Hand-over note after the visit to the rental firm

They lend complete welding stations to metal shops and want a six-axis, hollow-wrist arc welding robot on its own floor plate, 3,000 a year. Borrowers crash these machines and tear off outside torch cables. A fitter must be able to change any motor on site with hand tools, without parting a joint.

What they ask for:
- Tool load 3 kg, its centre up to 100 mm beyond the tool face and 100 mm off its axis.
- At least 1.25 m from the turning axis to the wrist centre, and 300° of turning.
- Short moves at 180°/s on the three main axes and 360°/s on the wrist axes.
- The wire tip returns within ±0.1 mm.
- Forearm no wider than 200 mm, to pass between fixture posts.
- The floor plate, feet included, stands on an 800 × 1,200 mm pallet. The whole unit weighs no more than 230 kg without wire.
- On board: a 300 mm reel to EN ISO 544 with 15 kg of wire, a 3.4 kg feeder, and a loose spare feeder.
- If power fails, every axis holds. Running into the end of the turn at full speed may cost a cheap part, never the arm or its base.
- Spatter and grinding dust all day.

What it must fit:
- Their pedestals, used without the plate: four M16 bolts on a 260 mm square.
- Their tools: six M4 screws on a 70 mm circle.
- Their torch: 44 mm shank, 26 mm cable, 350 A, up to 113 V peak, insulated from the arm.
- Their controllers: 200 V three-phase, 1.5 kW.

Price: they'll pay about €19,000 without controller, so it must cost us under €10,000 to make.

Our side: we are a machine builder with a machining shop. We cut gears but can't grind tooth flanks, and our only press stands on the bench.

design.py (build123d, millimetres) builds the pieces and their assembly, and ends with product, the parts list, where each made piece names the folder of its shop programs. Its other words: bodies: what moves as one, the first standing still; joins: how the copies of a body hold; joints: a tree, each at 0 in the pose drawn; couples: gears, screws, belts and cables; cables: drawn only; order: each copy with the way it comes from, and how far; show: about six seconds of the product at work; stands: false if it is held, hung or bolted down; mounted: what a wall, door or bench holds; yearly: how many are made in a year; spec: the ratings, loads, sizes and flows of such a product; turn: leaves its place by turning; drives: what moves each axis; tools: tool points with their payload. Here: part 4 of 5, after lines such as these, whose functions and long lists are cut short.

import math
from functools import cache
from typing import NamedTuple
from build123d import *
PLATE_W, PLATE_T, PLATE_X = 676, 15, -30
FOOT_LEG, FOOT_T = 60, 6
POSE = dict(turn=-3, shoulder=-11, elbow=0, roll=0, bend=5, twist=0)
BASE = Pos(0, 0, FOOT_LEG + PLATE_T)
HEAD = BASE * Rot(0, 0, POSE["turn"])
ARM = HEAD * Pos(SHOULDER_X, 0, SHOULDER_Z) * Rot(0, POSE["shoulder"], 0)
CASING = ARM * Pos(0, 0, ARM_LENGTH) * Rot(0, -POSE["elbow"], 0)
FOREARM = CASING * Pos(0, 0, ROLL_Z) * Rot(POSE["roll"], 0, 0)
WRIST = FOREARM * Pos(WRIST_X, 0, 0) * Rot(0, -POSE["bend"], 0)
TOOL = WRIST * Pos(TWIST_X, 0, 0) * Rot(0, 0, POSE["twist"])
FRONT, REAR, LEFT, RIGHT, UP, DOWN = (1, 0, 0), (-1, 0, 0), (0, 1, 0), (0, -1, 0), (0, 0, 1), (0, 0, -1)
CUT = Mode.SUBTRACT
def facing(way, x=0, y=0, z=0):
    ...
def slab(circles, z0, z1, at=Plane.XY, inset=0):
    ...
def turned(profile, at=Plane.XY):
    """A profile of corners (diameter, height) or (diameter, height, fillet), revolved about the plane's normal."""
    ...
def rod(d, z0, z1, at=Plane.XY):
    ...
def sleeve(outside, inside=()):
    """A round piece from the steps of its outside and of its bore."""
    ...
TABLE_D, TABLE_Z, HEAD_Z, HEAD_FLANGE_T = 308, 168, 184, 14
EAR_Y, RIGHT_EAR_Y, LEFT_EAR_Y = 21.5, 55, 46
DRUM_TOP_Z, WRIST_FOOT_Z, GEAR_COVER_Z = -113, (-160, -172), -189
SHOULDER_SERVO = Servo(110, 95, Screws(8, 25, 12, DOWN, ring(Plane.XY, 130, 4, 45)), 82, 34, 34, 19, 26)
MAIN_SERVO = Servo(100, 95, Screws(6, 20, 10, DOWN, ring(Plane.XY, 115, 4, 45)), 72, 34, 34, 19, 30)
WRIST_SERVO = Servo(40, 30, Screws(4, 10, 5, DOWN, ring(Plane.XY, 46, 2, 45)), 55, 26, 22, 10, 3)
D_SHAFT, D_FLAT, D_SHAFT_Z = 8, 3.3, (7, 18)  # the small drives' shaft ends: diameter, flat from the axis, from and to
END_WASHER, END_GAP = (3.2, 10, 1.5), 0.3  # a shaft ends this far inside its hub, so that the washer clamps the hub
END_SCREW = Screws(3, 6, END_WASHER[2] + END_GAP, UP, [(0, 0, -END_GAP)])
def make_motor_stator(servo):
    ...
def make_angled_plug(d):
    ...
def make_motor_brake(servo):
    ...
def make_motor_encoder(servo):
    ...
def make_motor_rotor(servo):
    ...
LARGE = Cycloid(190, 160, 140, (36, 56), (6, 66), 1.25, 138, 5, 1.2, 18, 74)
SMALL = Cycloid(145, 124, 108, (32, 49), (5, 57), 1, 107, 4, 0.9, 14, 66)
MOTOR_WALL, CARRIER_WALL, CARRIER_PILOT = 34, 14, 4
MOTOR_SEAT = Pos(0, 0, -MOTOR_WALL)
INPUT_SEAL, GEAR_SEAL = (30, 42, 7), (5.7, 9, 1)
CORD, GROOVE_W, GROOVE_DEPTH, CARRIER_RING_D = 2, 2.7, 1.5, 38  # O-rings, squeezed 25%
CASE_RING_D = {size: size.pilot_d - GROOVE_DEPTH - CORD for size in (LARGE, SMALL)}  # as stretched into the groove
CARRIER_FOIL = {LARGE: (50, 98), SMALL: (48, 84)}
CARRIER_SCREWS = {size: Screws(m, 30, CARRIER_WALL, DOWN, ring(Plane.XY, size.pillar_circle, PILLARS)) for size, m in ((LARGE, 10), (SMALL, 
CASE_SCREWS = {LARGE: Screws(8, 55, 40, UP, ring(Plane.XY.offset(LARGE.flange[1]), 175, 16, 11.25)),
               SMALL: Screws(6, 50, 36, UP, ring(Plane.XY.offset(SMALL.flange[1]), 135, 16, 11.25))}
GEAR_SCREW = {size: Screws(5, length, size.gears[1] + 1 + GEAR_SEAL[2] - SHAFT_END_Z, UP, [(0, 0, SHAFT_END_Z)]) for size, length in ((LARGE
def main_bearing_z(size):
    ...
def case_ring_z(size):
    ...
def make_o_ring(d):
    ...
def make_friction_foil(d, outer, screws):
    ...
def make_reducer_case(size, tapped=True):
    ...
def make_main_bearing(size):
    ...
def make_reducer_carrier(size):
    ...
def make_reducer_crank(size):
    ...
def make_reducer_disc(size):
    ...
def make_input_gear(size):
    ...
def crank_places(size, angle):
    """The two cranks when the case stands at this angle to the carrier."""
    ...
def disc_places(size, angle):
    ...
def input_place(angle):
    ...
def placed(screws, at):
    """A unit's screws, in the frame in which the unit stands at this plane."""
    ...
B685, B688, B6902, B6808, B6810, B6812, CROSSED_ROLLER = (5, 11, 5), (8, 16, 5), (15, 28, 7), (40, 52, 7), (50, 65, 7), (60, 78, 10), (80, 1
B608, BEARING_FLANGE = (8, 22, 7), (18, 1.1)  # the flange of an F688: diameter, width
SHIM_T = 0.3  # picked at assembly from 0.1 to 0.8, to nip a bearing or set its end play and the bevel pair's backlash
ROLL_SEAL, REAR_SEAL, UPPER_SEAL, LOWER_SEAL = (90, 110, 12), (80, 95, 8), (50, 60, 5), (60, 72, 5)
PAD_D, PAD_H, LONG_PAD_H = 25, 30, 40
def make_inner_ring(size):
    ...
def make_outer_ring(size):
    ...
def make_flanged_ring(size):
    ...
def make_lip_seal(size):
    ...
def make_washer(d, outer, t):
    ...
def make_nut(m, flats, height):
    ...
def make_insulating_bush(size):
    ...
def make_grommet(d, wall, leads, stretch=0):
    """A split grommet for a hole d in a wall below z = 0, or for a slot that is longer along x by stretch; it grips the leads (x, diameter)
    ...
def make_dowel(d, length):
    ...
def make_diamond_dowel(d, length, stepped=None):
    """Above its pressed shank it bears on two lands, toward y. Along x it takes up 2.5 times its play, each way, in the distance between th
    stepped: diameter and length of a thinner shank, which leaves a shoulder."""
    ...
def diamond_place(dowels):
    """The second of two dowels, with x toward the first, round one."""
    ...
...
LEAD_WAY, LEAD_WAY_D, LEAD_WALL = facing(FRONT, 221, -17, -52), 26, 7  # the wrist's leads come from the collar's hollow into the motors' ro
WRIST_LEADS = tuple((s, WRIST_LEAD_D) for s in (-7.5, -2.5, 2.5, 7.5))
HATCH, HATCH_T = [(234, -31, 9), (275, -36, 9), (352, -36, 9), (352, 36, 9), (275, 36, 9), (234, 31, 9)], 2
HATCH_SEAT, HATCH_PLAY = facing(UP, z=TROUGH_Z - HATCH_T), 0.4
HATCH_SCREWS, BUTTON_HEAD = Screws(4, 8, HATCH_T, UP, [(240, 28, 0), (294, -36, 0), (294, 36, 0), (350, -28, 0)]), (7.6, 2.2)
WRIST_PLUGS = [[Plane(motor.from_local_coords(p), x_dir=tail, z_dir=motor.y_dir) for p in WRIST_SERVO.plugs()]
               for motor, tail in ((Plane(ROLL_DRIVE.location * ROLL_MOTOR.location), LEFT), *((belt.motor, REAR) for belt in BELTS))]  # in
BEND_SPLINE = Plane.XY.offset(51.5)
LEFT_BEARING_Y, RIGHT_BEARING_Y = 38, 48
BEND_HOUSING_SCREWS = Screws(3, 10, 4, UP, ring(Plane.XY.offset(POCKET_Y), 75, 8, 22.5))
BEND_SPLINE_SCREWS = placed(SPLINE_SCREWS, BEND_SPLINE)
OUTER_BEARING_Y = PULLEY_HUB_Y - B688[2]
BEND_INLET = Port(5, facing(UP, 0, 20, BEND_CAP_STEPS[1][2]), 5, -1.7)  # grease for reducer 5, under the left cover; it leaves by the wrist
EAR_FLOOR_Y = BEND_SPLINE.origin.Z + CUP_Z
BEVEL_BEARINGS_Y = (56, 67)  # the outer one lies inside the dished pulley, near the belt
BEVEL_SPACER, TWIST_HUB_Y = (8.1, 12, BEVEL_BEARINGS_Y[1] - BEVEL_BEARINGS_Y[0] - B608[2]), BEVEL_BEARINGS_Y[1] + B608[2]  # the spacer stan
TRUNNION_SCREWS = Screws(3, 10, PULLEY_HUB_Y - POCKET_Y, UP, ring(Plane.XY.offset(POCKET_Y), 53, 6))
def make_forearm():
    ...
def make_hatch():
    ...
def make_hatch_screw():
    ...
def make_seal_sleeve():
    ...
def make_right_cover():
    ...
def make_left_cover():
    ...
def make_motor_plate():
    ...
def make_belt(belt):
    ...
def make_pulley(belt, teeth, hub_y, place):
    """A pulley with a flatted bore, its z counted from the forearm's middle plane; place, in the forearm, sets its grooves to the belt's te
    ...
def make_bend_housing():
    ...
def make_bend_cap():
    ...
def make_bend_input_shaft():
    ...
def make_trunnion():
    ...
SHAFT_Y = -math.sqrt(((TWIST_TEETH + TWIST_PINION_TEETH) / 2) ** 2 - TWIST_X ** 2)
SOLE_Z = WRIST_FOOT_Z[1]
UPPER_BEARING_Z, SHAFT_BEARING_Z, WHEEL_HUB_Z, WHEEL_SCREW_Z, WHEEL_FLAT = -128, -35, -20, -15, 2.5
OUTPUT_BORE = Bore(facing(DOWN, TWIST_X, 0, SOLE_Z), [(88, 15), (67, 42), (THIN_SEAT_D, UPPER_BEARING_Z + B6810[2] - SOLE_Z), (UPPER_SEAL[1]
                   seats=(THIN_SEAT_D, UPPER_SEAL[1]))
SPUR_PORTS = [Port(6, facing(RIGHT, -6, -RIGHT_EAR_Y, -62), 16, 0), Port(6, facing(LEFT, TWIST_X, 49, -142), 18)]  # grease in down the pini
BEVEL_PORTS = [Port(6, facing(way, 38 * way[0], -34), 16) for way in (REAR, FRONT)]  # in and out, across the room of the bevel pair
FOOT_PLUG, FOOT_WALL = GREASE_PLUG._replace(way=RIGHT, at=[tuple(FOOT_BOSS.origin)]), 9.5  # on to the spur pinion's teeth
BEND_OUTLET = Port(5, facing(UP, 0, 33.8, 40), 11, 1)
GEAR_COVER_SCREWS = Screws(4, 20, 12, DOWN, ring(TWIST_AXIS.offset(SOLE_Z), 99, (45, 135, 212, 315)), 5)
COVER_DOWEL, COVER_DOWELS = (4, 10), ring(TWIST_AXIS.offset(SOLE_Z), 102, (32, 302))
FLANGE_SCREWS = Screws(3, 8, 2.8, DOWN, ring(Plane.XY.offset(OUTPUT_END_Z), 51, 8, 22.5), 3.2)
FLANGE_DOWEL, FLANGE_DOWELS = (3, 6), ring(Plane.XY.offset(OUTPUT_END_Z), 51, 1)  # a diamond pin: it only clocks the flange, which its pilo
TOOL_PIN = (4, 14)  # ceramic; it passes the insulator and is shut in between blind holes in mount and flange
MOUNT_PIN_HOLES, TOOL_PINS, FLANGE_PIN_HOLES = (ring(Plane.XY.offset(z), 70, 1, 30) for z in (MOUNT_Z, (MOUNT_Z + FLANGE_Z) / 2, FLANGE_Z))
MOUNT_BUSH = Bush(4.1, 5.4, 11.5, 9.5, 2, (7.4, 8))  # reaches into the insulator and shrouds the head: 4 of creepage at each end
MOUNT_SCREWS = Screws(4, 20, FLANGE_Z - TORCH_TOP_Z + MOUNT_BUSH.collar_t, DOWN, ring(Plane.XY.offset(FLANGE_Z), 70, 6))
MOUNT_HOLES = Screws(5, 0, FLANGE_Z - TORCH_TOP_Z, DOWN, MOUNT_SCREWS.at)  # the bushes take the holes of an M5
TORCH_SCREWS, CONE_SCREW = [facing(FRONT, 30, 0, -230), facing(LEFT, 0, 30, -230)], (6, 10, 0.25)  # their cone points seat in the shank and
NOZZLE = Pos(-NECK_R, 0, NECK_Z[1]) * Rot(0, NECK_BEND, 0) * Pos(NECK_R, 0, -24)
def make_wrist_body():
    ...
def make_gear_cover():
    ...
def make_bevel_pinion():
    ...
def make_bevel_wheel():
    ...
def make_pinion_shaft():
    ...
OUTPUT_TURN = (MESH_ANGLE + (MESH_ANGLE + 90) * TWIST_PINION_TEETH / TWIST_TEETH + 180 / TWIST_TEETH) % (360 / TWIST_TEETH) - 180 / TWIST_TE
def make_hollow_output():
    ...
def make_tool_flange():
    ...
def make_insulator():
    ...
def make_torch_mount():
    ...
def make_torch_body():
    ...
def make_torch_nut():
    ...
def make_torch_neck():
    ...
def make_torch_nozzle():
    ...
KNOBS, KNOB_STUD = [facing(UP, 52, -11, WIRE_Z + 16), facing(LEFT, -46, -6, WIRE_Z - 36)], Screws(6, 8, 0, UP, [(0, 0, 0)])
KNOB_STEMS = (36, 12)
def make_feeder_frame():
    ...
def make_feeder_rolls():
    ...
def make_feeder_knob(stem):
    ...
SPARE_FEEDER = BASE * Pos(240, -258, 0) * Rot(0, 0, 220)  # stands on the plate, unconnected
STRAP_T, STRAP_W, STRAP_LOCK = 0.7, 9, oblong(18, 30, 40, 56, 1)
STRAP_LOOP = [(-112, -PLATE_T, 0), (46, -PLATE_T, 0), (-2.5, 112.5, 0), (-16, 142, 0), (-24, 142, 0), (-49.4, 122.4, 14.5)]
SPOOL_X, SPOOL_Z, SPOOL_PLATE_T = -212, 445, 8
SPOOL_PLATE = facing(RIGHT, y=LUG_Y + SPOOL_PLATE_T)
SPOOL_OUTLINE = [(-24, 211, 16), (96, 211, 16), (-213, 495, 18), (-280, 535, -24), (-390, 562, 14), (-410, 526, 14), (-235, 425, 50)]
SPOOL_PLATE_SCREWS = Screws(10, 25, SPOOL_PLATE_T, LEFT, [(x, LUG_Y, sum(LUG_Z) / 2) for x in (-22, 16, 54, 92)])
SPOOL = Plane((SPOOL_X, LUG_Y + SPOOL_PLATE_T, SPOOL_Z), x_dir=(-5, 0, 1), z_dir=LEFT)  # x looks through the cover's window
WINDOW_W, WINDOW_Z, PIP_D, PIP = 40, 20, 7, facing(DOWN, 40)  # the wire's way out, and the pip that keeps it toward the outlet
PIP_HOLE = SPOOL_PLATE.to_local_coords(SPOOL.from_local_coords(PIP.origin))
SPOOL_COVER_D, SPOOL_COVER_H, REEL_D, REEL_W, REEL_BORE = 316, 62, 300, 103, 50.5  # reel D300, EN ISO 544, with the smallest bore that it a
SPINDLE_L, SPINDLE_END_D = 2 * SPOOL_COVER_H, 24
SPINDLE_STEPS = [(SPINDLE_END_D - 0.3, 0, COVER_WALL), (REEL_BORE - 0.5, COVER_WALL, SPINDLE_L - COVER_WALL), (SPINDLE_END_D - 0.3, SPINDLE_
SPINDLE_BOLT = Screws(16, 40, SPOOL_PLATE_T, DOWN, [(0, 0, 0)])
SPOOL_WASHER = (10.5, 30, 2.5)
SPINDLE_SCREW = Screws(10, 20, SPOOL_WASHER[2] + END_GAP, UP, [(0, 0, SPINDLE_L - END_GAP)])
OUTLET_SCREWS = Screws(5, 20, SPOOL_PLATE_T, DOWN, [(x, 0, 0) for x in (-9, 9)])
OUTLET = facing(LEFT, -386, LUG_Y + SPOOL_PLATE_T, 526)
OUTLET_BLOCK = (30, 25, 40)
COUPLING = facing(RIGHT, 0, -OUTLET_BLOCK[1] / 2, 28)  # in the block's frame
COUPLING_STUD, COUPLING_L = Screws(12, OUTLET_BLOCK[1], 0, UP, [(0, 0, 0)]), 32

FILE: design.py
def make_feeder_strap():
    with BuildPart() as strap:
        add(slab(STRAP_LOOP, -STRAP_W / 2, STRAP_W / 2, inset=-STRAP_T))
        add(slab(STRAP_LOCK, -6, 6))
        add(slab(STRAP_LOOP, -7, 7), mode=CUT)
    return strap.part


def make_spool_bracket():
    with BuildPart() as bracket:
        add(slab(SPOOL_OUTLINE, 0, SPOOL_PLATE_T))
        for screws in (SPOOL_PLATE_SCREWS, placed(SPINDLE_BOLT, SPOOL), placed(OUTLET_SCREWS, OUTLET)):
            add(screws.seen_from(SPOOL_PLATE).cleared(), mode=CUT)
        with Locations(PIP_HOLE):
            Hole(PIP_D / 2 + 0.5)
    return bracket.part


def make_spool_spindle():
    with BuildPart() as spindle:
        add(sleeve(SPINDLE_STEPS))
        add([*SPINDLE_BOLT.tapped(), *SPINDLE_SCREW.tapped()], mode=CUT)
    return spindle.part


def spool_cover_body(wall=0):
    """The stepped dish of one half of the spool cover, or with a wall the room in it."""
    d = SPOOL_COVER_D - 2 * wall
    return turned([(0, wall), (190, wall), (200, wall + 3), (250, wall + 3), (260, wall + 6), (d - 3, wall + 6, 6 - wall), (d, SPOOL_COVER_H), (0, SPOOL_COVER_H)])


def spool_cover_pip():
    return turned([(0, 0), (PIP_D, 0), (PIP_D - 0.3, 2.5, 0.5), (0, 2.5)], PIP)


def spool_cover_window():
    w = WINDOW_W / 2
    return slab([(7 - w, WINDOW_Z + 5, 5), (w - 7, WINDOW_Z + 5, 5), (w + 2, SPOOL_COVER_H, 0), (-w - 2, SPOOL_COVER_H, 0)], REEL_D / 2, SPOOL_COVER_D / 2 + 6, facing(FRONT))


def spool_cover_collar():
    """Keeps the reel off the dish."""
    top = SPOOL_COVER_H - REEL_W / 2 - 0.3
    return turned([(58, 2), (64, 2), (63, top), (59, top)])


@cache
def make_spool_cover():
    with BuildPart() as cover:
        add(spool_cover_body())
        add([spool_cover_body(COVER_WALL), spool_cover_window()], mode=CUT)
        add([spool_cover_collar(), spool_cover_pip()])
        Hole(SPINDLE_END_D / 2)
    return cover.part


def make_wire_reel():
    with BuildPart() as reel:
        add(sleeve([(REEL_D, 0, 5), (REEL_D - 30, 5, REEL_W - 5), (REEL_D, REEL_W - 5, REEL_W)], [(REEL_BORE, 0, REEL_W)]))
    return reel.part


def make_outlet_block():
    with BuildPart() as block:
        add(slab(centred(OUTLET_BLOCK, 0), 0, OUTLET_BLOCK[2]))
        add([*OUTLET_SCREWS.tapped(), rod(COUPLING_STUD.m, -COUPLING_STUD.length, 0, COUPLING)], mode=CUT)
    return block.part


def make_wire_outlet():
    end = -COUPLING_STUD.length
    with BuildPart() as outlet:
        add(sleeve([(COUPLING_STUD.m, end, 0), (13, 0, COUPLING_L)]))
        add(make_nut(COUPLING_STUD.m, 17, 14))
        add(turned([(0, end), (10, end), (4, end + 6, 8), (4, COUPLING_L), (0, COUPLING_L)]), mode=CUT)  # bell mouth for the wire
    return outlet.part


# ---------------------------------------------------------------- where the units stand
def at(frame, *planes):
    for plane in planes:
        frame = frame * plane.location
    return frame


def lift(z):
    return Pos(0, 0, z)


OVER = Rot(180, 0, 0)
TURN, SHOULDER, ELBOW = at(HEAD, TURN_UNIT), at(HEAD, SHOULDER_UNIT), at(CASING, ELBOW_UNIT)
UNITS = {LARGE: [(TURN, POSE["turn"]), (SHOULDER, -POSE["shoulder"])], SMALL: [(ELBOW, -POSE["elbow"])]}  # carrier, and the case's angle to it
CASES = {size: [unit * Rot(0, 0, angle) for unit, angle in units] for size, units in UNITS.items()}
INPUTS = {size: [unit * input_place(angle) for unit, angle in units] for size, units in UNITS.items()}
MAIN_MOTORS = [at(HEAD, TURN_MOTOR), at(CASING, ELBOW_MOTOR)]

ROLL, DRIVE, BEND, BEVEL = at(CASING, ROLL_AXIS), at(CASING, ROLL_DRIVE), at(FOREARM, BEND_AXIS), at(FOREARM, BEVEL_AXIS)
ROLLING, PINION = at(FOREARM, facing(FRONT)), DRIVE * Rot(0, 0, PINION_TURN)
WRIST_MOTORS = [at(DRIVE, ROLL_MOTOR), *(at(FOREARM, belt.motor) for belt in BELTS)]
SPLINES, CUPS = [at(DRIVE, ROLL_SPLINE), at(BEND, BEND_SPLINE)], [at(PINION, ROLL_SPLINE), at(WRIST, facing(LEFT), BEND_SPLINE)]
BEVEL_PINION, SHAFT, OUTPUT = at(WRIST, facing(RIGHT)), WRIST * Pos(0, SHAFT_Y, 0), TOOL * Rot(0, 0, OUTPUT_TURN)
MOTOR_PULLEYS = [motor * lift(-POCKET_Y) for motor in WRIST_MOTORS[1:]]
SHAFT_ENDS = [*(motor * lift(D_SHAFT_Z[1]) for motor in WRIST_MOTORS), BEND * lift(SHAFT_END_Y), BEVEL_PINION * lift(SHAFT_END_Y)]
SMALL_BEARINGS = [BEND * lift(OUTER_BEARING_Y), SHAFT * lift(SOLE_Z - B688[2])]
CLAMPS = [at(ARM, GUARD, GUARD_CLAMP), at(CASING, LEAD_HOLDER, HOLDER_CLAMP)]
PANEL, PLUG_FRAMES = at(BASE, REAR_PANEL), (CASING, FOREARM, FOREARM)
THIN_BEARINGS = [BEND * lift(LEFT_BEARING_Y), TOOL * lift(UPPER_BEARING_Z)]
FEET = [Pos(PLATE_X, 0, 0) * Rot(0, 0, turn) * Pos(0, PLATE_W / 2 - FOOT_T, 0) for turn in (0, 180)]
FEEDERS = [at(CASING, FEEDER), SPARE_FEEDER]
SHIMS = {  # bore, outside, places
    "Roll outer shim": (110.5, 119.5, [ROLL * lift(ROLL_RACE_X)]), "Roll inner shim": (80.2, 90, [ROLLING * lift(ROLL_BEARING_X - SHIM_T)]),
    "Pinion shim": (15.1, 19, [PINION * lift(PINION_HUB_Z)]), "Output shim": (50.2, 54, [TOOL * lift(UPPER_BEARING_Z - SHIM_T)]),
    "Trunnion shim": (40.1, 43.8, [BEVEL * lift(RIGHT_EAR_Y)]),
    "Small shim": (8.1, 10.5, [BEVEL * lift(BEVEL_BEARINGS_Y[0] - SHIM_T), SHAFT * lift(SHAFT_BEARING_Z - SHIM_T), SHAFT * lift(SOLE_Z)])}
IN_FORK, MOTOR_HUB_Y = FOREARM.inverse(), POCKET_Y + D_SHAFT_Z[0]


def shims(name):
    d, outer, places = SHIMS[name]
    return [place * make_washer(d, outer, SHIM_T) for place in places]


if __name__ == "__main__":
    assembly = Compound(children=[
        BASE * make_floor_plate(),  # Floor plate-1
        *[place * make_plate_foot() for place in FEET],  # Plate foot
        BASE * make_base(),  # Base-1
        BASE * Pos(BASE_DOWELS[0]) * lift(-BASE_DOWEL_SUNK) * make_dowel(*BASE_DOWEL),  # Base dowel-1
        at(BASE, diamond_place(BASE_DOWELS)) * lift(-BASE_DOWEL_SUNK) * make_diamond_dowel(*BASE_DOWEL, (BASE_DOWEL_SHANKS[1], BASE_DOWEL_SUNK)),  # Base diamond dowel-1
        BASE * lift(CHANNEL_Z) * make_floor_liner(),  # Floor liner-1
        BASE * make_wall_liner(*INNER_LINER),  # Inner liner-1
        BASE * make_wall_liner(*OUTER_LINER),  # Outer liner-1
        *[at(BASE, p.offset(z - ANCHOR_WASHER[2])) * make_washer(*ANCHOR_WASHER) for z in (ANCHORS.grip, -PLATE_T) for p in ANCHORS.planes()],  # Anchor washer
        *ANCHORS.fitted(BASE),  # Anchor bolt
        *[at(BASE, p.offset(-PLATE_T - ANCHOR_WASHER[2])) * OVER * make_nut(*ANCHOR_NUT) for p in ANCHORS.planes()],  # Anchor nut
        *[place * make_earth_terminal() for place in (at(BASE, EARTH), at(ARM, ARM_EARTH))],  # Earth terminal
        *[*EARTH_SCREW.fitted(BASE), *ARM_EARTH_SCREW.fitted(ARM)],  # Earth screw
        at(BASE, REAR_PANEL) * make_connector_plate(),  # Connector plate-1
        *REAR_PANEL_SCREWS.fitted(at(BASE, REAR_PANEL)),  # Connector plate screw
        at(BASE, REAR_PANEL, SOCKETS[0]) * make_socket(WELDING_PINS),  # Welding socket-1
        at(BASE, REAR_PANEL, SOCKETS[1]) * make_socket(POWER_PINS),  # Power socket-1
        at(BASE, REAR_PANEL, SOCKETS[2]) * make_socket(SIGNAL_PINS),  # Encoder socket-1
        *SOCKET_SCREWS.fitted(*(at(BASE, REAR_PANEL, socket) for socket in SOCKETS)),  # Socket screw
        PANEL * make_harness_plate(),  # Harness plate-1
        *[at(PANEL, p) * make_washer(*HARNESS_SPACER) for p in HARNESS_SCREWS.planes()],  # Harness spacer
        *HARNESS_SCREWS.fitted(PANEL),  # Harness plate screw
        at(PANEL, HARNESS_WAYS[0]) * make_grommet(HARNESS_WAY_D[0], HARNESS_PLATE_T, WELDING_LEADS),  # Base welding grommet-1
        at(PANEL, HARNESS_WAYS[1]) * make_grommet(HARNESS_WAY_D[1], HARNESS_PLATE_T, ((0, SHEATHS[0][1]),)),  # Base power grommet-1
        at(PANEL, HARNESS_WAYS[2]) * make_grommet(HARNESS_WAY_D[2], HARNESS_PLATE_T, ((0, SHEATHS[1][1]),)),  # Base signal grommet-1
        at(BASE, SIDE_PANEL) * make_battery_plate(),  # Battery plate-1
        *SIDE_PANEL_SCREWS.fitted(at(BASE, SIDE_PANEL)),  # Battery plate screw
        at(BASE, SIDE_PANEL, BOARD) * make_battery_board(),  # Battery board-1
        *[at(BASE, SIDE_PANEL, p) * make_washer(3.2, 6, SPACER_H) for p in BOARD_SCREWS.planes()],  # Board spacer
        *BOARD_SCREWS.fitted(at(BASE, SIDE_PANEL)),  # Board screw
        at(BASE, SIDE_PANEL, BATTERY) * make_battery(),  # Battery-1
        at(BASE, SIDE_PANEL, BATTERY) * make_battery_holder(),  # Battery holder-1
        *HOLDER_SCREWS.fitted(at(BASE, SIDE_PANEL, BATTERY)),  # Holder screw
        at(HEAD, SHOULDER_PAD) * make_stop_pad(PAD_H),  # Stop pad-1
        at(CASING, ELBOW_PAD) * make_stop_pad(LONG_PAD_H),  # Long stop pad-1

        CASES[LARGE][0] * make_reducer_case(LARGE, tapped=False),  # Turn reducer case-1
        CASES[LARGE][1] * make_reducer_case(LARGE),  # Large reducer case-1
        *[place * lift(z) * make_main_bearing(LARGE) for place in CASES[LARGE] for z in main_bearing_z(LARGE)],  # Large reducer bearing
        *[unit * make_reducer_carrier(LARGE) for unit, _ in UNITS[LARGE]],  # Large reducer carrier
        *[unit * place * make_reducer_crank(LARGE) for unit, angle in UNITS[LARGE] for place in crank_places(LARGE, angle)],  # Large reducer crank
        *[unit * place * make_reducer_disc(LARGE) for unit, angle in UNITS[LARGE] for place in disc_places(LARGE, angle)],  # Large reducer disc
        *[place * make_input_gear(LARGE) for place in INPUTS[LARGE]],  # Large input gear
        *GEAR_SCREW[LARGE].fitted(*INPUTS[LARGE]),  # Large gear screw
        *CARRIER_SCREWS[LARGE].fitted(TURN, SHOULDER),  # Large carrier screw
        *TURN_CASE_SCREWS.fitted(BASE),  # Turn case screw
        *CASE_SCREWS[LARGE].fitted(CASES[LARGE][1]),  # Large case screw
        *[place * lift(case_ring_z(LARGE)) * make_o_ring(CASE_RING_D[LARGE]) for place in CASES[LARGE]],  # Large case O-ring
        *[unit * make_friction_foil(*CARRIER_FOIL[LARGE], CARRIER_SCREWS[LARGE]) for unit in (TURN, SHOULDER)],  # Large carrier foil
        *[place * make_reducer_case(SMALL) for place in CASES[SMALL]],  # Small reducer case
        *[place * lift(z) * make_main_bearing(SMALL) for place in CASES[SMALL] for z in main_bearing_z(SMALL)],  # Small reducer bearing
        ELBOW * make_reducer_carrier(SMALL),  # Small reducer carrier-1
        *[unit * place * make_reducer_crank(SMALL) for unit, angle in UNITS[SMALL] for place in crank_places(SMALL, angle)],  # Small reducer crank
        *[unit * place * make_reducer_disc(SMALL) for unit, angle in UNITS[SMALL] for place in disc_places(SMALL, angle)],  # Small reducer disc
        *[place * make_input_gear(SMALL) for place in INPUTS[SMALL]],  # Small input gear
        *GEAR_SCREW[SMALL].fitted(*INPUTS[SMALL]),  # Small gear screw
        *CARRIER_SCREWS[SMALL].fitted(ELBOW),  # Small carrier screw
        *CASE_SCREWS[SMALL].fitted(*CASES[SMALL]),  # Small case screw
        *[place * lift(case_ring_z(SMALL)) * make_o_ring(CASE_RING_D[SMALL]) for place in CASES[SMALL]],  # Small case O-ring
        ELBOW * make_friction_foil(*CARRIER_FOIL[SMALL], CARRIER_SCREWS[SMALL]),  # Small carrier foil-1
        *[unit * lift(GROOVE_DEPTH / 2) * make_o_ring(CARRIER_RING_D) for unit in (TURN, SHOULDER, ELBOW)],  # Carrier O-ring
        *[place * lift(size.gears[1] + 1) * make_washer(*GEAR_SEAL) for size in (LARGE, SMALL) for place in INPUTS[size]],  # Gear screw seal
        *[unit * lift(-CARRIER_WALL) * make_lip_seal(INPUT_SEAL) for unit in (TURN, SHOULDER, ELBOW)],  # Input seal
        *[place * make_motor_stator(MAIN_SERVO) for place in MAIN_MOTORS],  # Main motor stator
        *[place * make_motor_brake(MAIN_SERVO) for place in MAIN_MOTORS],  # Main motor brake
        *[place * make_motor_encoder(MAIN_SERVO) for place in MAIN_MOTORS],  # Main motor encoder
        *[INPUTS[size][0] * MOTOR_SEAT * make_motor_rotor(MAIN_SERVO) for size in (LARGE, SMALL)],  # Main motor rotor
        *MAIN_SERVO.screws.fitted(*MAIN_MOTORS),  # Main motor screw
        at(HEAD, SHOULDER_MOTOR) * make_motor_stator(SHOULDER_SERVO),  # Shoulder motor stator-1
        at(HEAD, SHOULDER_MOTOR) * make_motor_brake(SHOULDER_SERVO),  # Shoulder motor brake-1
        at(HEAD, SHOULDER_MOTOR) * make_motor_encoder(SHOULDER_SERVO),  # Shoulder motor encoder-1
        INPUTS[LARGE][1] * MOTOR_SEAT * make_motor_rotor(SHOULDER_SERVO),  # Shoulder motor rotor-1
        *SHOULDER_SERVO.screws.fitted(at(HEAD, SHOULDER_MOTOR)),  # Shoulder motor screw

        HEAD * make_turntable(),  # Turntable-1
        HEAD * make_turning_head(),  # Turning head-1
        *HEAD_SCREWS.fitted(HEAD),  # Turntable screw
        HEAD * Pos(HEAD_DOWELS[0]) * lift(-HEAD_DOWEL[1] / 2) * make_dowel(*HEAD_DOWEL),  # Turntable dowel-1
        at(HEAD, diamond_place(HEAD_DOWELS)) * lift(-HEAD_DOWEL[1] / 2) * make_diamond_dowel(*HEAD_DOWEL),  # Turntable diamond dowel-1
        at(HEAD, HEAD_DOG) * make_stop_dog(),  # Stop dog-1
        *DOG_SCREW.fitted(at(HEAD, HEAD_DOG)),  # Dog screw
        at(HEAD, HEAD_DOG) * lift(DOG_FREE_L - 1 - DOG_BUFFER[2]) * make_washer(*DOG_BUFFER),  # Dog buffer-1
        at(HEAD, TABLE_GROMMETS[0]) * make_grommet(WAY_D, HEAD_Z - TABLE_Z, SHEATHS, WAY_STRETCH),  # Trunk grommet-1
        at(HEAD, TABLE_GROMMETS[1]) * make_grommet(WAY_D, HEAD_Z - TABLE_Z, WELDING_LEADS),  # Welding grommet-1
        *[at(HEAD, place) * make_grommet(HEAD_WAY_D, HEAD_GROMMET_L, ((0, 34),)) for place in HEAD_GROMMETS],  # Head grommet
        at(HEAD, SADDLE) * make_harness_saddle(),  # Harness saddle-1
        *SADDLE_SCREWS.fitted(at(HEAD, SADDLE)),  # Saddle screw
        at(HEAD, SADDLE, facing(FRONT)) * make_harness_tie(),  # Harness tie-1
        *[*BASE_PLUG.fitted(BASE), *TABLE_PLUG.fitted(HEAD), *HUB_PLUGS.fitted(ARM), *CASING_PLUG.fitted(CASING), *FOOT_PLUG.fitted(WRIST), *RING_PLUG.fitted(ROLL)],  # Grease plug
        *[CASING_VENT.fitted(CASING), *(port.fitted(WRIST) for port in SPUR_PORTS + BEVEL_PORTS)],  # Flush grease plug
        *[ROLL_INLET.fitted(DRIVE), ROLL_OUTLET.fitted(DRIVE), BEND_INLET.fitted(BEND), BEND_OUTLET.fitted(WRIST)],  # Small grease plug
        LOCK_PORT.fitted(CASING),  # Drain plug-1
        ARM * make_lower_arm(),  # Lower arm-1
        at(ARM, GUARD) * make_cable_guard(),  # Cable guard-1
        *GUARD_SCREWS.fitted(at(ARM, GUARD)),  # Guard screw
        *[at(ARM, GUARD, p.offset(GUARD_T)) * make_washer(*LEAD_SPACER) for p in LEAD_COVER_SCREWS.planes()],  # Lead spacer
        at(ARM, GUARD) * make_lead_cover(),  # Lead cover-1
        *LEAD_COVER_SCREWS.fitted(at(ARM, GUARD)),  # Lead cover screw
        *[place * make_cable_clamp() for place in CLAMPS],  # Cable clamp
        *[place * make_cable_block(LINER, 1.5, WELDING_LEADS) for place in CLAMPS],  # Clamp liner
        *CLAMP_SCREWS.fitted(*CLAMPS),  # Cable clamp screw
        at(ARM, CLEATS[0]) * make_cable_block(CLEAT, 7, TRUNK_LEADS),  # Trunk cleat-1
        at(ARM, CLEATS[1]) * make_cable_block(CLEAT, 7, STRANDS),  # Strand cleat-1
        *[at(ARM, place) * make_cable_tie() for place in TIES],  # Cable tie

        CASING * make_elbow_casing(),  # Elbow casing-1
        at(CASING, CAP) * make_side_cap(),  # Side cap-1
        *CAP_SCREWS.fitted(at(CASING, CAP)),  # Side cap screw
        at(CASING, CAP, CAP_GROMMET) * make_grommet(WAY_D, 5.3, STRANDS, WAY_STRETCH),  # Cap grommet-1
        at(CASING, CAP) * make_junction_plate(),  # Junction plate-1
        *JUNCTION_PLATE_SCREWS.fitted(at(CASING, CAP)),  # Junction plate screw
        at(CASING, CAP, JUNCTION) * make_junction_socket(),  # Junction socket-1
        at(CASING, CAP, JUNCTION, BAYS[0]) * make_junction_plug(BAY_OUTLINES[0]),  # Junction plug-1
        at(CASING, CAP, JUNCTION, BAYS[1]) * make_junction_plug(BAY_OUTLINES[1]),  # Junction signal plug-1
        *JUNCTION_SCREWS.fitted(at(CASING, CAP, JUNCTION)),  # Junction screw
        ROLL * lift(ROLL_BEARING_X) * make_outer_ring(CROSSED_ROLLER),  # Roll bearing outer ring-1
        ROLL * lift(ROLL_BEARING_X) * make_inner_ring(CROSSED_ROLLER),  # Roll bearing inner ring-1
        ROLL * make_clamp_ring(),  # Clamp ring-1
        *CLAMP_RING_SCREWS.fitted(ROLL),  # Clamp ring screw
        ROLL * lift(ROLL_SEAL_X + ROLL_SEAL[2]) * OVER * make_lip_seal(ROLL_SEAL),  # Roll seal-1
        ROLL * lift(GEAR_FLOOR_X - REAR_SEAL[2]) * make_lip_seal(REAR_SEAL),  # Rear seal-1
        ROLLING * make_seal_sleeve(),  # Seal sleeve-1
        ROLLING * make_roll_shaft(),  # Roll shaft-1
        *ROLL_SCREWS.fitted(ROLLING),  # Roll shaft screw
        at(CASING, GUIDE) * make_cable_guide(),  # Cable guide-1
        *GUIDE_SCREWS.fitted(at(CASING, GUIDE)),  # Guide screw
        ROLL * lift(LEAD_TIE_X) * make_lead_tie(),  # Lead tie-1
        ROLLING * lift(TUBE_X[0]) * make_conduit_tube(),  # Conduit tube-1
        at(CASING, REAR_WAY) * make_grommet(REAR_WAY_D, 22, MOTOR_LEADS),  # Rear grommet-1
        *shims("Roll outer shim"),  # Roll outer shim
        *shims("Roll inner shim"),  # Roll inner shim
        *shims("Pinion shim"),  # Pinion shim
        DRIVE * make_roll_housing(),  # Roll housing-1
        *ROLL_HOUSING_SCREWS.fitted(DRIVE),  # Roll housing screw
        *[DRIVE * lift(z) * make_outer_ring(B6902) for z in ROLL_BEARINGS_Z],  # Pinion bearing outer ring
        *[DRIVE * lift(z) * make_inner_ring(B6902) for z in ROLL_BEARINGS_Z],  # Pinion bearing inner ring
        PINION * make_roll_output_shaft(),  # Roll output shaft-1
        PINION * make_roll_pinion(),  # Roll pinion-1
        PINION * Rot(0, 0, SCISSOR_TURN) * make_scissor_gear(),  # Scissor gear-1
        *[at(PINION, pocket, facing(LEFT, SPRING_R, -SPRING_L / 2)) * make_scissor_spring() for pocket in PINION_POCKETS],  # Scissor spring
        PINION * lift(CIRCLIP_GROOVE[1]) * make_circlip(),  # Scissor circlip-1
        at(PINION, KEY_SEAT) * make_pinion_key(),  # Pinion key-1
        PINION * lift(PINION_Z) * OVER * make_washer(*PINION_WASHER),  # Pinion washer-1
        *PINION_SCREW.fitted(PINION),  # Pinion screw
        DRIVE * make_motor_adapter(),  # Motor adapter-1
        *ROLL_SPLINE_SCREWS.fitted(DRIVE),  # Adapter screw
        *ROLL_MOTOR_SCREWS.fitted(DRIVE),  # Roll motor screw
        *[place * make_circular_spline() for place in SPLINES],  # Circular spline
        *[place * make_flexspline() for place in CUPS],  # Flexspline
        *[place * make_wave_generator() for place in SPLINES],  # Wave generator
        *CUP_SCREWS.fitted(*CUPS),  # Flexspline screw
        *[place * lift(CUP_Z) * make_friction_foil(12, 27, CUP_SCREWS) for place in CUPS],  # Flexspline foil
        *[place * make_motor_stator(WRIST_SERVO) for place in WRIST_MOTORS],  # Wrist motor stator
        *[place * make_motor_brake(WRIST_SERVO) for place in WRIST_MOTORS],  # Wrist motor brake
        *[place * make_motor_encoder(WRIST_SERVO) for place in WRIST_MOTORS],  # Wrist motor encoder
        *[place * make_motor_rotor(WRIST_SERVO) for place in WRIST_MOTORS],  # Wrist motor rotor
        *[at(frame, plugs[0]) * make_angled_plug(WRIST_SERVO.plug_d[0]) for frame, plugs in zip(PLUG_FRAMES, WRIST_PLUGS)],  # Wrist power plug
        *[at(frame, plugs[1]) * make_angled_plug(WRIST_SERVO.plug_d[1]) for frame, plugs in zip(PLUG_FRAMES, WRIST_PLUGS)],  # Wrist signal plug
        *[place * make_washer(*END_WASHER) for place in SHAFT_ENDS],  # End washer
        *END_SCREW.fitted(*SHAFT_ENDS),  # End screw

        FOREARM * make_forearm(),  # Forearm-1
        FOREARM * make_left_cover(),  # Left cover-1
        FOREARM * make_right_cover(),  # Right cover-1
        *[screw for side in (1, -1) for screw in COVER_SCREWS[side].fitted(FOREARM)],  # Cover screw
        at(FOREARM, LEAD_WAY) * make_grommet(LEAD_WAY_D, LEAD_WALL, WRIST_LEADS),  # Forearm grommet-1
        at(FOREARM, HATCH_SEAT) * make_hatch(),  # Hatch-1

        *[at(FOREARM, HATCH_SEAT, p.offset(HATCH_T)) * make_hatch_screw() for p in HATCH_SCREWS.planes()],  # Hatch screw
        *[place * make_motor_plate() for place in WRIST_MOTORS[1:]],  # Motor plate
        *MOTOR_PLATE_SCREWS.fitted(*WRIST_MOTORS[1:]),  # Motor plate screw
        *WRIST_SERVO.screws.fitted(*WRIST_MOTORS[1:]),  # Wrist motor screw
        MOTOR_PULLEYS[0] * make_pulley(BEND_BELT, BEND_BELT.small, MOTOR_HUB_Y, IN_FORK * MOTOR_PULLEYS[0]),  # Bend drive pulley-1
        BEND * make_pulley(BEND_BELT, BEND_BELT.large, PULLEY_HUB_Y, IN_FORK * BEND),  # Bend pulley-1
        at(FOREARM, BEND_BELT.plane) * make_belt(BEND_BELT),  # Bend belt-1
        MOTOR_PULLEYS[1] * make_pulley(TWIST_BELT, TWIST_BELT.small, MOTOR_HUB_Y, IN_FORK * MOTOR_PULLEYS[1]),  # Twist drive pulley-1
        BEVEL_PINION * make_pulley(TWIST_BELT, TWIST_BELT.large, TWIST_HUB_Y, IN_FORK * BEVEL_PINION),  # Twist pulley-1
        at(FOREARM, TWIST_BELT.plane) * make_belt(TWIST_BELT),  # Twist belt-1
        BEND * make_bend_housing(),  # Bend housing-1
        *BEND_HOUSING_SCREWS.fitted(BEND),  # Bend housing screw
        BEND * make_bend_cap(),  # Bend cap-1
        *BEND_SPLINE_SCREWS.fitted(BEND),  # Bend cap screw
        BEND * make_bend_input_shaft(),  # Bend input shaft-1
        BEND * lift(EAR_FLOOR_Y) * make_outer_ring(B685),  # Pilot bearing outer ring-1
        BEND * lift(EAR_FLOOR_Y) * make_inner_ring(B685),  # Pilot bearing inner ring-1
        BEVEL * make_trunnion(),  # Trunnion-1
        *TRUNNION_SCREWS.fitted(BEVEL),  # Trunnion screw
        *shims("Trunnion shim"),  # Trunnion shim
        *[BEVEL * lift(y) * make_outer_ring(B608) for y in BEVEL_BEARINGS_Y],  # Bevel bearing outer ring
        *[BEVEL * lift(y) * make_inner_ring(B608) for y in BEVEL_BEARINGS_Y],  # Bevel bearing inner ring
        BEVEL * lift(BEVEL_BEARINGS_Y[0] + B608[2]) * make_washer(*BEVEL_SPACER),  # Bevel spacer-1
        SHAFT * lift(SHAFT_BEARING_Z) * make_flanged_ring(B688),  # Shaft bearing outer ring-1
        SHAFT * lift(SHAFT_BEARING_Z) * make_inner_ring(B688),  # Shaft bearing inner ring-1
        BEVEL * lift(RIGHT_BEARING_Y) * make_outer_ring(B6808),  # Support bearing outer ring-1
        BEVEL * lift(RIGHT_BEARING_Y) * make_inner_ring(B6808),  # Support bearing inner ring-1
        *[place * make_outer_ring(B688) for place in SMALL_BEARINGS],  # Small bearing outer ring
        *[place * make_inner_ring(B688) for place in SMALL_BEARINGS],  # Small bearing inner ring
        *[place * make_outer_ring(B6810) for place in THIN_BEARINGS],  # Thin bearing outer ring
        *[place * make_inner_ring(B6810) for place in THIN_BEARINGS],  # Thin bearing inner ring

        WRIST * make_wrist_body(),  # Wrist body-1
        WRIST * make_gear_cover(),  # Gear cover-1
        *GEAR_COVER_SCREWS.fitted(WRIST),  # Gear cover screw
        WRIST * Pos(COVER_DOWELS[0]) * lift(-COVER_DOWEL[1] / 2) * make_dowel(*COVER_DOWEL),  # Cover dowel-1
        at(WRIST, diamond_place(COVER_DOWELS)) * OVER * lift(-COVER_DOWEL[1] / 2) * make_diamond_dowel(*COVER_DOWEL),  # Cover diamond dowel-1
        BEVEL_PINION * make_bevel_pinion(),  # Bevel pinion-1
        SHAFT * make_bevel_wheel(),  # Bevel wheel-1
        at(SHAFT, facing(RIGHT, 0, -WHEEL_FLAT - 4, WHEEL_SCREW_Z)) * make_set_screw(3, 4),  # Wheel set screw-1
        SHAFT * Rot(0, 0, -90) * make_pinion_shaft(),  # Pinion shaft-1
        OUTPUT * make_hollow_output(),  # Hollow output-1
        *shims("Output shim"),  # Output shim
        *shims("Small shim"),  # Small shim
        TOOL * lift(SOLE_Z - B6812[2]) * make_outer_ring(B6812),  # Flange bearing outer ring-1
        TOOL * lift(SOLE_Z - B6812[2]) * make_inner_ring(B6812),  # Flange bearing inner ring-1
        TOOL * lift(SOLE_Z + OUTPUT_BORE.steps[3][1]) * OVER * make_lip_seal(UPPER_SEAL),  # Upper seal-1
        TOOL * lift(GEAR_COVER_Z) * make_lip_seal(LOWER_SEAL),  # Lower seal-1
        OUTPUT * make_tool_flange(),  # Tool flange-1
        *FLANGE_SCREWS.fitted(OUTPUT),  # Flange screw
        *[OUTPUT * Pos(p) * OVER * lift(-FLANGE_DOWEL[1] / 2) * make_diamond_dowel(*FLANGE_DOWEL) for p in FLANGE_DOWELS],  # Flange dowel

        OUTPUT * make_insulator(),  # Insulator-1
        OUTPUT * make_torch_mount(),  # Torch mount-1
        *[OUTPUT * Pos(p) * lift(-TOOL_PIN[1] / 2) * make_dowel(*TOOL_PIN) for p in TOOL_PINS],  # Tool pin
        *MOUNT_SCREWS.fitted(OUTPUT),  # Mount screw
        *[at(OUTPUT, p.offset(MOUNT_HOLES.grip)) * make_insulating_bush(MOUNT_BUSH) for p in MOUNT_HOLES.planes()],  # Mount bush
        *[at(OUTPUT, plane) * make_set_screw(*CONE_SCREW) for plane in TORCH_SCREWS],  # Torch set screw
        OUTPUT * make_torch_body(),  # Torch body-1
        TOOL * make_torch_nut(),  # Torch nut-1
        TOOL * make_torch_neck(),  # Torch neck-1
        TOOL * NOZZLE * make_torch_nozzle(),  # Torch nozzle-1
        CASING * make_feeder_bracket(),  # Feeder bracket-1
        at(CASING, facing(RIGHT, y=GUSSET_Y + GUSSET_T / 2)) * make_bracket_gusset(),  # Bracket gusset-1
        at(CASING, LEAD_HOLDER) * make_lead_holder(),  # Lead holder-1
        *BRACKET_SCREWS.fitted(CASING),  # Bracket screw
        *[place * make_feeder_frame() for place in FEEDERS],  # Feeder frame
        *[place * make_feeder_rolls() for place in FEEDERS],  # Feeder rolls
        *[at(place, KNOBS[0]) * make_feeder_knob(KNOB_STEMS[0]) for place in FEEDERS],  # Feeder front knob
        *[at(place, KNOBS[1]) * make_feeder_knob(KNOB_STEMS[1]) for place in FEEDERS],  # Feeder rear knob
        *FEEDER_SCREWS.fitted(at(CASING, FEEDER)),  # Feeder screw
        at(SPARE_FEEDER, facing(FRONT)) * make_feeder_strap(),  # Feeder strap-1
        *[at(CASING, p) * side * make_insulating_bush(FEEDER_BUSH) for side in (OVER, lift(BRACKET_T)) for p in BUSH_HOLES.planes()],  # Feeder bush
        at(HEAD, SPOOL_PLATE) * make_spool_bracket(),  # Spool bracket-1
        *SPOOL_PLATE_SCREWS.fitted(HEAD),  # Spool bracket screw
        at(HEAD, SPOOL) * make_spool_spindle(),  # Spool spindle-1
        *SPINDLE_BOLT.fitted(at(HEAD, SPOOL)),  # Spindle bolt
        *SPINDLE_SCREW.fitted(at(HEAD, SPOOL)),  # Spool cover screw
        *[at(HEAD, SPOOL) * place * make_spool_cover() for place in (lift(0), lift(SPINDLE_L) * OVER)],  # Spool cover
        at(HEAD, SPOOL) * lift(SPINDLE_L) * make_washer(*SPOOL_WASHER),  # Spool washer-1
        at(HEAD, SPOOL) * lift(SPOOL_COVER_H - REEL_W / 2) * make_wire_reel(),  # Wire reel-1
        at(HEAD, OUTLET) * make_outlet_block(),  # Outlet block-1
        at(HEAD, OUTLET, COUPLING) * make_wire_outlet(),  # Wire outlet-1
        *OUTLET_SCREWS.fitted(at(HEAD, OUTLET)),  # Outlet screw
    ])

# ---------------------------------------------------------------- parts list
BLUE, BLACK, STEEL, ALUMINIUM = "#1c5694 paint", "#1e1c1a paint", "steel", "aluminium"
CAST, DIE_CAST, BAR, MILD, ALLOY, CASE_STEEL = "aluminium A356", "aluminium A380", "aluminium 6061-T6", "mild steel S235", "alloy steel 42CrMo4", "case-hardening steel 16MnCr5"
MADE = {
    "Floor plate": (MILD, "#4a6a92 paint"), "Plate foot": (MILD, "#4a6a92 paint"), "Base": ("cast iron", BLUE), "Connector plate": (MILD, BLUE), "Battery plate": (MILD, BLUE),
    "Battery board": ("FR4", "green plastic"), "Battery holder": ("steel DC01", "zinc steel"), "Large input gear": (CASE_STEEL, STEEL), "Small input gear": (CASE_STEEL, STEEL),
    "Turntable": (CAST, BLUE), "Turning head": (CAST, BLUE), "Stop dog": ("structural steel S355", "blackened steel"), "Lower arm": (CAST, BLUE), "Cable guard": (MILD, BLUE),
    "Cable clamp": ("steel DC01", BLACK), "Elbow casing": (CAST, BLUE), "Side cap": (DIE_CAST, BLUE), "Clamp ring": (BAR, BLUE), "Roll shaft": (ALLOY, STEEL),
    "Cable guide": ("acetal (POM)", "black plastic"), "Roll housing": (BAR, BLUE), "Roll output shaft": (ALLOY, STEEL), "Roll pinion": (ALLOY, STEEL),
    "Motor adapter": (BAR, ALUMINIUM), "Forearm": (CAST, BLUE), "Left cover": (DIE_CAST, BLUE), "Right cover": (DIE_CAST, BLUE), "Motor plate": (MILD, "zinc steel"),
    "Bend housing": ("steel C45", STEEL), "Bend cap": (BAR, ALUMINIUM), "Bend input shaft": (ALLOY, STEEL), "Trunnion": ("steel C45", STEEL), "Wrist body": (CAST, BLUE),
    "Gear cover": (BAR, BLUE), "Pinion shaft": (ALLOY, STEEL), "Hollow output": (ALLOY, STEEL), "Tool flange": ("steel C45", "blackened steel"),
    "Insulator": ("phenolic laminate", "#3a2416 plastic"), "Torch mount": (BAR, "#3b342c paint"), "Feeder bracket": (MILD, "#8a8580 paint"),
    "Bracket gusset": (MILD, "#8a8580 paint"), "Spool bracket": (MILD, "#30393a paint"), "Spool spindle": (BAR, ALUMINIUM), "Spool cover": ("ABS", "#262624 plastic"),
    "Outlet block": ("acetal (POM)", "#e0d4b0 plastic"), "Scissor gear": (ALLOY, STEEL), "Seal sleeve": (ALLOY, STEEL), "Harness plate": (MILD, "zinc steel"),
    "Junction plate": ("steel DC01", "zinc steel"), "Lead holder": (MILD, "#8a8580 paint"), "Floor liner": ("PET", "white plastic"), "Inner liner": ("PET", "white plastic"),
    "Outer liner": ("PET", "white plastic"), "Harness saddle": ("steel DC01", "zinc steel"), "Conduit tube": ("aluminium 6063-T6", ALUMINIUM), "Hatch": ("aluminium 5052-H32", BLUE),
    "Lead cover": ("aluminium 5052-H32", BLUE)}

SCREWS = {  # the set, and how many times it is used
    "Anchor bolt": (ANCHORS, 1), "Connector plate screw": (REAR_PANEL_SCREWS, 1), "Socket screw": (SOCKET_SCREWS, 3), "Battery plate screw": (SIDE_PANEL_SCREWS, 1),
    "Board screw": (BOARD_SCREWS, 1), "Holder screw": (HOLDER_SCREWS, 1), "Large gear screw": (GEAR_SCREW[LARGE], 2), "Large carrier screw": (CARRIER_SCREWS[LARGE], 2),
    "Large case screw": (CASE_SCREWS[LARGE], 1), "Small gear screw": (GEAR_SCREW[SMALL], 1), "Small carrier screw": (CARRIER_SCREWS[SMALL], 1),
    "Small case screw": (CASE_SCREWS[SMALL], 1), "Main motor screw": (MAIN_SERVO.screws, 2), "Shoulder motor screw": (SHOULDER_SERVO.screws, 1),
    "Turntable screw": (HEAD_SCREWS, 1), "Dog screw": (DOG_SCREW, 1), "Grease plug": (CASING_PLUG, 9), "Guard screw": (GUARD_SCREWS, 1), "Cable clamp screw": (CLAMP_SCREWS, 2),
    "Side cap screw": (CAP_SCREWS, 1), "Clamp ring screw": (CLAMP_RING_SCREWS, 1), "Roll shaft screw": (ROLL_SCREWS, 1), "Roll housing screw": (ROLL_HOUSING_SCREWS, 1),
    "Pinion screw": (PINION_SCREW, 1), "Adapter screw": (ROLL_SPLINE_SCREWS, 1), "Roll motor screw": (ROLL_MOTOR_SCREWS, 1), "Flexspline screw": (CUP_SCREWS, 2),
    "End screw": (END_SCREW, 5), "Cover screw": (COVER_SCREWS[1], 2), "Motor plate screw": (MOTOR_PLATE_SCREWS, 2), "Wrist motor screw": (WRIST_SERVO.screws, 2),
    "Bend housing screw": (BEND_HOUSING_SCREWS, 1), "Bend cap screw": (BEND_SPLINE_SCREWS, 1), "Trunnion screw": (TRUNNION_SCREWS, 1), "Gear cover screw": (GEAR_COVER_SCREWS, 1),
    "Flange screw": (FLANGE_SCREWS, 1), "Mount screw": (MOUNT_SCREWS, 1), "Bracket screw": (BRACKET_SCREWS, 1), "Feeder screw": (FEEDER_SCREWS, 1),
    "Spool bracket screw": (SPOOL_PLATE_SCREWS, 1), "Spindle bolt": (SPINDLE_BOLT, 1), "Spool cover screw": (SPINDLE_SCREW, 1), "Outlet screw": (OUTLET_SCREWS, 1),
    "Earth screw": (EARTH_SCREW, 2), "Guide screw": (GUIDE_SCREWS, 1), "Harness plate screw": (HARNESS_SCREWS, 1), "Junction plate screw": (JUNCTION_PLATE_SCREWS, 1),
    "Junction screw": (JUNCTION_SCREWS, 1), "Turn case screw": (TURN_CASE_SCREWS, 1), "Saddle screw": (SADDLE_SCREWS, 1),
    "Lead cover screw": (LEAD_COVER_SCREWS, 1)}


def bought(name, parts, material="steel", finish=STEEL):
    """The parts of one bought unit, each with its grams."""
    return {part: {"bought": name, "material": material, "finish": finish, "grams": grams} for part, grams in parts.items()}


def servo_parts(kind, name, grams, finish=BLACK):
    return bought(name, {f"{kind} motor {part}": g for part, g in zip(("stator", "brake", "encoder"), grams)}, finish=finish) | bought(name, {f"{kind} motor rotor": grams[3]})


def reducer_parts(kind, name, grams):
    return bought(name, {f"{kind} reducer case": grams[0]}, finish=BLUE) | bought(name, {f"{kind} reducer {p}": g for p, g in zip(("bearing", "carrier", "crank", "disc"), grams[1:])})


def bearing_parts(kind, name, grams):
    return bought(name, {f"{kind} bearing outer ring": round(0.6 * grams, 1), f"{kind} bearing inner ring": round(0.4 * grams, 1)})


def rubber_part(part, name, grams):
    return bought(f"{name}, NBR", {part: grams}, "rubber NBR", "black rubber")


def seal_part(part, size, grams):
    return rubber_part(part, "radial shaft seal {} x {} x {}".format(*size), grams)


# The bevel pair, the pulleys' bores, the wrist motors' shafts, grommets, foils, shims and bushes are ordered to these sizes.
# The seals of the ball bearings, and the output seals and crank bearings of the cycloidal reducers, come with them and aren't drawn
TORCH, WIRE_FEEDER = "robot MIG torch 350 A, gas-cooled, with shock sensor", "four-roll wire feeder 24 V 60 W"
PIECES = {
    **{name: {"folder": name.lower().replace(" ", "_"), "material": material, "finish": finish} for name, (material, finish) in MADE.items()},
    **{name: {"bought": f"ISO4762 M{screws.m}x{screws.length}", "finish": "blackened steel"} for name, (screws, _) in SCREWS.items()},
    **servo_parts("Main", "AC servo motor 200 V 750 W, 2.4 N m at 3000 rpm, top speed 5000 rpm, frame 100, with 24 V brake and absolute encoder", (2500, 1100, 350, 950)),
    **servo_parts("Shoulder", "AC servo motor 200 V 1500 W, 4.8 N m at 3000 rpm, top speed 5000 rpm, frame 110, with 24 V brake and absolute encoder", (4000, 1500, 400, 1500), "#2a221c paint"),
    **servo_parts("Wrist", "AC servo motor 200 V 100 W, 0.32 N m at 3000 rpm, top speed 6000 rpm, frame 40, short flatted shaft 8, with shaft seal, 24 V brake and absolute encoder",
                  (330, 200, 50, 120)),
    **reducer_parts("Large", "cycloidal reducer, size 40, 120 to 1, 412 N m, with main bearings", (2900, 300, 3700, 400, 650)),
    **reducer_parts("Small", "cycloidal reducer, size 20, 120 to 1, 167 N m, with main bearings", (1350, 170, 1850, 210, 370)),
    **bought("strain wave reducer, cup component set 17, 50 to 1, 16 N m", {"Circular spline": 75, "Flexspline": 30, "Wave generator": 45}),
    **bearing_parts("Roll", "crossed roller bearing 8016, 80 x 120 x 16, preloaded", 700),
    **bearing_parts("Pinion", "BEARING 6902", 16), **bearing_parts("Small", "BEARING 688", 4), **bearing_parts("Pilot", "BEARING 685", 2),
    **bearing_parts("Support", "ball bearing 6808-2RS, 40 x 52 x 7", 33), **bearing_parts("Thin", "ball bearing 6810-2RS, 50 x 65 x 7", 52),
    **bearing_parts("Flange", "ball bearing 6812-2RS, 60 x 78 x 10", 105), **bearing_parts("Bevel", "BEARING 608", 12),
    **bearing_parts("Shaft", "flanged ball bearing F688-2RS, 8 x 16 x 5, flange 18", 4.5),
    **seal_part("Input seal", INPUT_SEAL, 8), **seal_part("Roll seal", ROLL_SEAL, 45), **seal_part("Upper seal", UPPER_SEAL, 7), **seal_part("Lower seal", LOWER_SEAL, 10),
    **seal_part("Rear seal", REAR_SEAL, 36), **bought("spacer sleeve 8.1 x 12 x 4, ground", {"Bevel spacer": 2}), **bought("shaft circlip DIN 471 22 x 1.2", {"Scissor circlip": 1.5}, "spring steel"),
    **bought(f"compression spring, wire {SPRING_WIRE}, outer {SPRING_D}, free length {SPRING_FREE_L}, {SPRING_RATE} N/mm, 5 active coils, ends ground", {"Scissor spring": 2}, "spring steel"),
    **bought("bevel gear pair, module 0.8, 16 and 32 teeth, hardened and ground", {"Bevel pinion": 14, "Bevel wheel": 22}),
    **bought("timing pulley 3 mm, 20 teeth, 6 mm belt, D bore 8", {"Bend drive pulley": 6}, ALUMINIUM, ALUMINIUM),
    **bought("timing pulley 3 mm, 28 teeth, 6 mm belt, D bore 8", {"Bend pulley": 12}, ALUMINIUM, ALUMINIUM),
    **bought("timing pulley 3 mm, 16 teeth, 6 mm belt, D bore 8", {"Twist drive pulley": 4}, ALUMINIUM, ALUMINIUM),
    **bought("timing pulley 3 mm, 80 teeth, 6 mm belt, D bore 8", {"Twist pulley": 64}, ALUMINIUM, ALUMINIUM),
    **bought("timing belt 3 mm, 6 wide, endless, 837 long, 279 teeth", {"Bend belt": 11}, "rubber", "black rubber"),
    **bought("timing belt 3 mm, 6 wide, endless, 765 long, 255 teeth", {"Twist belt": 10}, "rubber", "black rubber"),
    **bought("welding power inlet, insulated circular flange socket, size 28, 350 A, rated for 113 V peak, with gas and 6 control contacts", {"Welding socket": 190}, "brass", "brass"),
    **bought("circular flange socket, size 28, key N, motor power 250 V, 10 contacts 23 A and 16 contacts 13 A", {"Power socket": 100}, ALUMINIUM, ALUMINIUM),
    **bought("circular flange socket, size 28, key W, 37 contacts, encoder signals 5 V", {"Encoder socket": 100}, ALUMINIUM, ALUMINIUM),
    **bought("primary lithium battery pack 3.6 V 5 Ah, with fuse, lead and plug", {"Battery": 40}, "plastic", "white plastic"),
    **bought("spacer sleeve 3.2 x 6 x 5", {"Board spacer": 0.4}, ALUMINIUM, ALUMINIUM), **bought("spacer sleeve 5.3 x 10 x 28", {"Harness spacer": 4.3}, ALUMINIUM, ALUMINIUM),
    **bought("spacer sleeve 5.3 x 10 x 21", {"Lead spacer": 3.2}, ALUMINIUM, ALUMINIUM),
    **bought("twin harness connector with two differently coded latching plugs, 2 x 24 contacts, 250 V 15 A",
             {"Junction socket": 40, "Junction plug": 20, "Junction signal plug": 20}, "PBT-GF30 V0", "black plastic"),
    **bought("keyed latching plug, low angled, 6 contacts, 250 V 5 A", {"Wrist power plug": 5}, "PBT-GF30 V0", "black plastic"),
    **bought("keyed latching plug, low angled, 6 contacts, shielded, 30 V 1 A", {"Wrist signal plug": 4}, "PBT-GF30 V0", "black plastic"),
    **rubber_part("Base welding grommet", "split grommet with cord grip 34 x 3, cables 15 and 10", 6), **rubber_part("Base power grommet", "split grommet with cord grip 30 x 3, cable 18", 4),
    **rubber_part("Base signal grommet", "split grommet with cord grip 30 x 3, cable 16", 5),
    **rubber_part("Clamp liner", "split cable clamp insert 32 x 18 x 14, cables 15 and 10", 6), **rubber_part("Trunk cleat", "split cable clamp insert 55 x 35 x 16, cables 16 and 14", 30),
    **bought("cable tie 4.8 x 200, nylon, 220 N", {"Cable tie": 1}, "pa66", "black plastic"), **bought("cable tie 4.8 x 160, nylon, 220 N", {"Harness tie": 1}, "pa66", "black plastic"),
    **bought("cable tie 4.8 x 250, nylon, 220 N", {"Lead tie": 1.5}, "pa66", "black plastic"),
    **bought("stainless steel strap 9 x 0.7, 650 long, with worm-drive lock", {"Feeder strap": 40}),
    **bought("polyurethane bush 30 x 32 for a 22 pin, 90 Shore A", {"Dog buffer": 13}, "TPU", "black rubber"),
    **rubber_part("Trunk grommet", "split oval grommet with cord grip 34 x 50 x 16, cables 18 and 16", 26), **rubber_part("Head grommet", "split sleeve grommet 42 x 34 x 28", 19),
    **rubber_part("Welding grommet", "split grommet with cord grip 34 x 16, cables 15 and 10", 16),
    **rubber_part("Cap grommet", "split oval grommet with cord grip 34 x 50 x 5, four cables 10", 13), **rubber_part("Strand cleat", "split cable clamp insert 55 x 35 x 16, four cables 10", 31),
    **rubber_part("Rear grommet", "split grommet with cord grip 36 x 22, cables 7 and 5", 31), **rubber_part("Forearm grommet", "split grommet with cord grip 26 x 7, four cables 4", 7),
    **rubber_part("Large case O-ring", "O-ring 155 x 2", 1.9), **rubber_part("Small case O-ring", "O-ring 120 x 2", 1.4), "Carrier O-ring": {"bought": f"ORING {CARRIER_RING_D}x{CORD}"},
    **bought("bonded seal M5, 5.7 x 9 x 1", {"Gear screw seal": 0.3}), **bought("bare ring terminal 2.5 to 6 mm2, M5", {"Earth terminal": 2.2}, "copper, tinned", "tin"),
    **bought("diamond friction foil 50 x 98 x 0.1", {"Large carrier foil": 4}), **bought("diamond friction foil 48 x 84 x 0.1", {"Small carrier foil": 2.6}),
    **bought("diamond friction foil 12 x 27 x 0.1", {"Flexspline foil": 0.3}),
    **{name: {"bought": f"shim ring {d} x {outer} x {SHIM_T}", "material": "steel", "finish": STEEL} for name, (d, outer, _) in SHIMS.items()},
    **bought("insulating cup bush M4, 5.4 x 11.5, cup 9.5 x 10", {"Mount bush": 0.7}, "PPS-GF40", "black plastic"),
    **bought("insulating shoulder bush M6, 8.7 x 2.5, collar 16 x 3", {"Feeder bush": 1}, "PPS-GF40", "black plastic"),
    **bought("rubber buffer 25 x 30 with steel stud M8", {"Stop pad": 28}, "steel", "black rubber"),
    **bought("rubber buffer 25 x 40 with steel stud M8", {"Long stop pad": 34}, "steel", "black rubber"),
    **bought("shaft end washer 3.2 x 10 x 1.5", {"End washer": 0.8}), **bought("large washer ISO 7093 M5", {"Pinion washer": 1.5}),
    **bought("parallel key DIN 6885 A 4 x 4 x 18", {"Pinion key": 2.2}), **bought("large washer ISO 7093 M10", {"Spool washer": 12}),
    **bought(TORCH, {"Torch body": 700}, finish="#2c2a28 paint"), **bought(TORCH, {"Torch nut": 120}, "brass", "brass"),
    **bought(TORCH, {"Torch neck": 180}, "copper", "black plastic"), **bought(TORCH, {"Torch nozzle": 110}, "copper", "#a08c80 paint"),
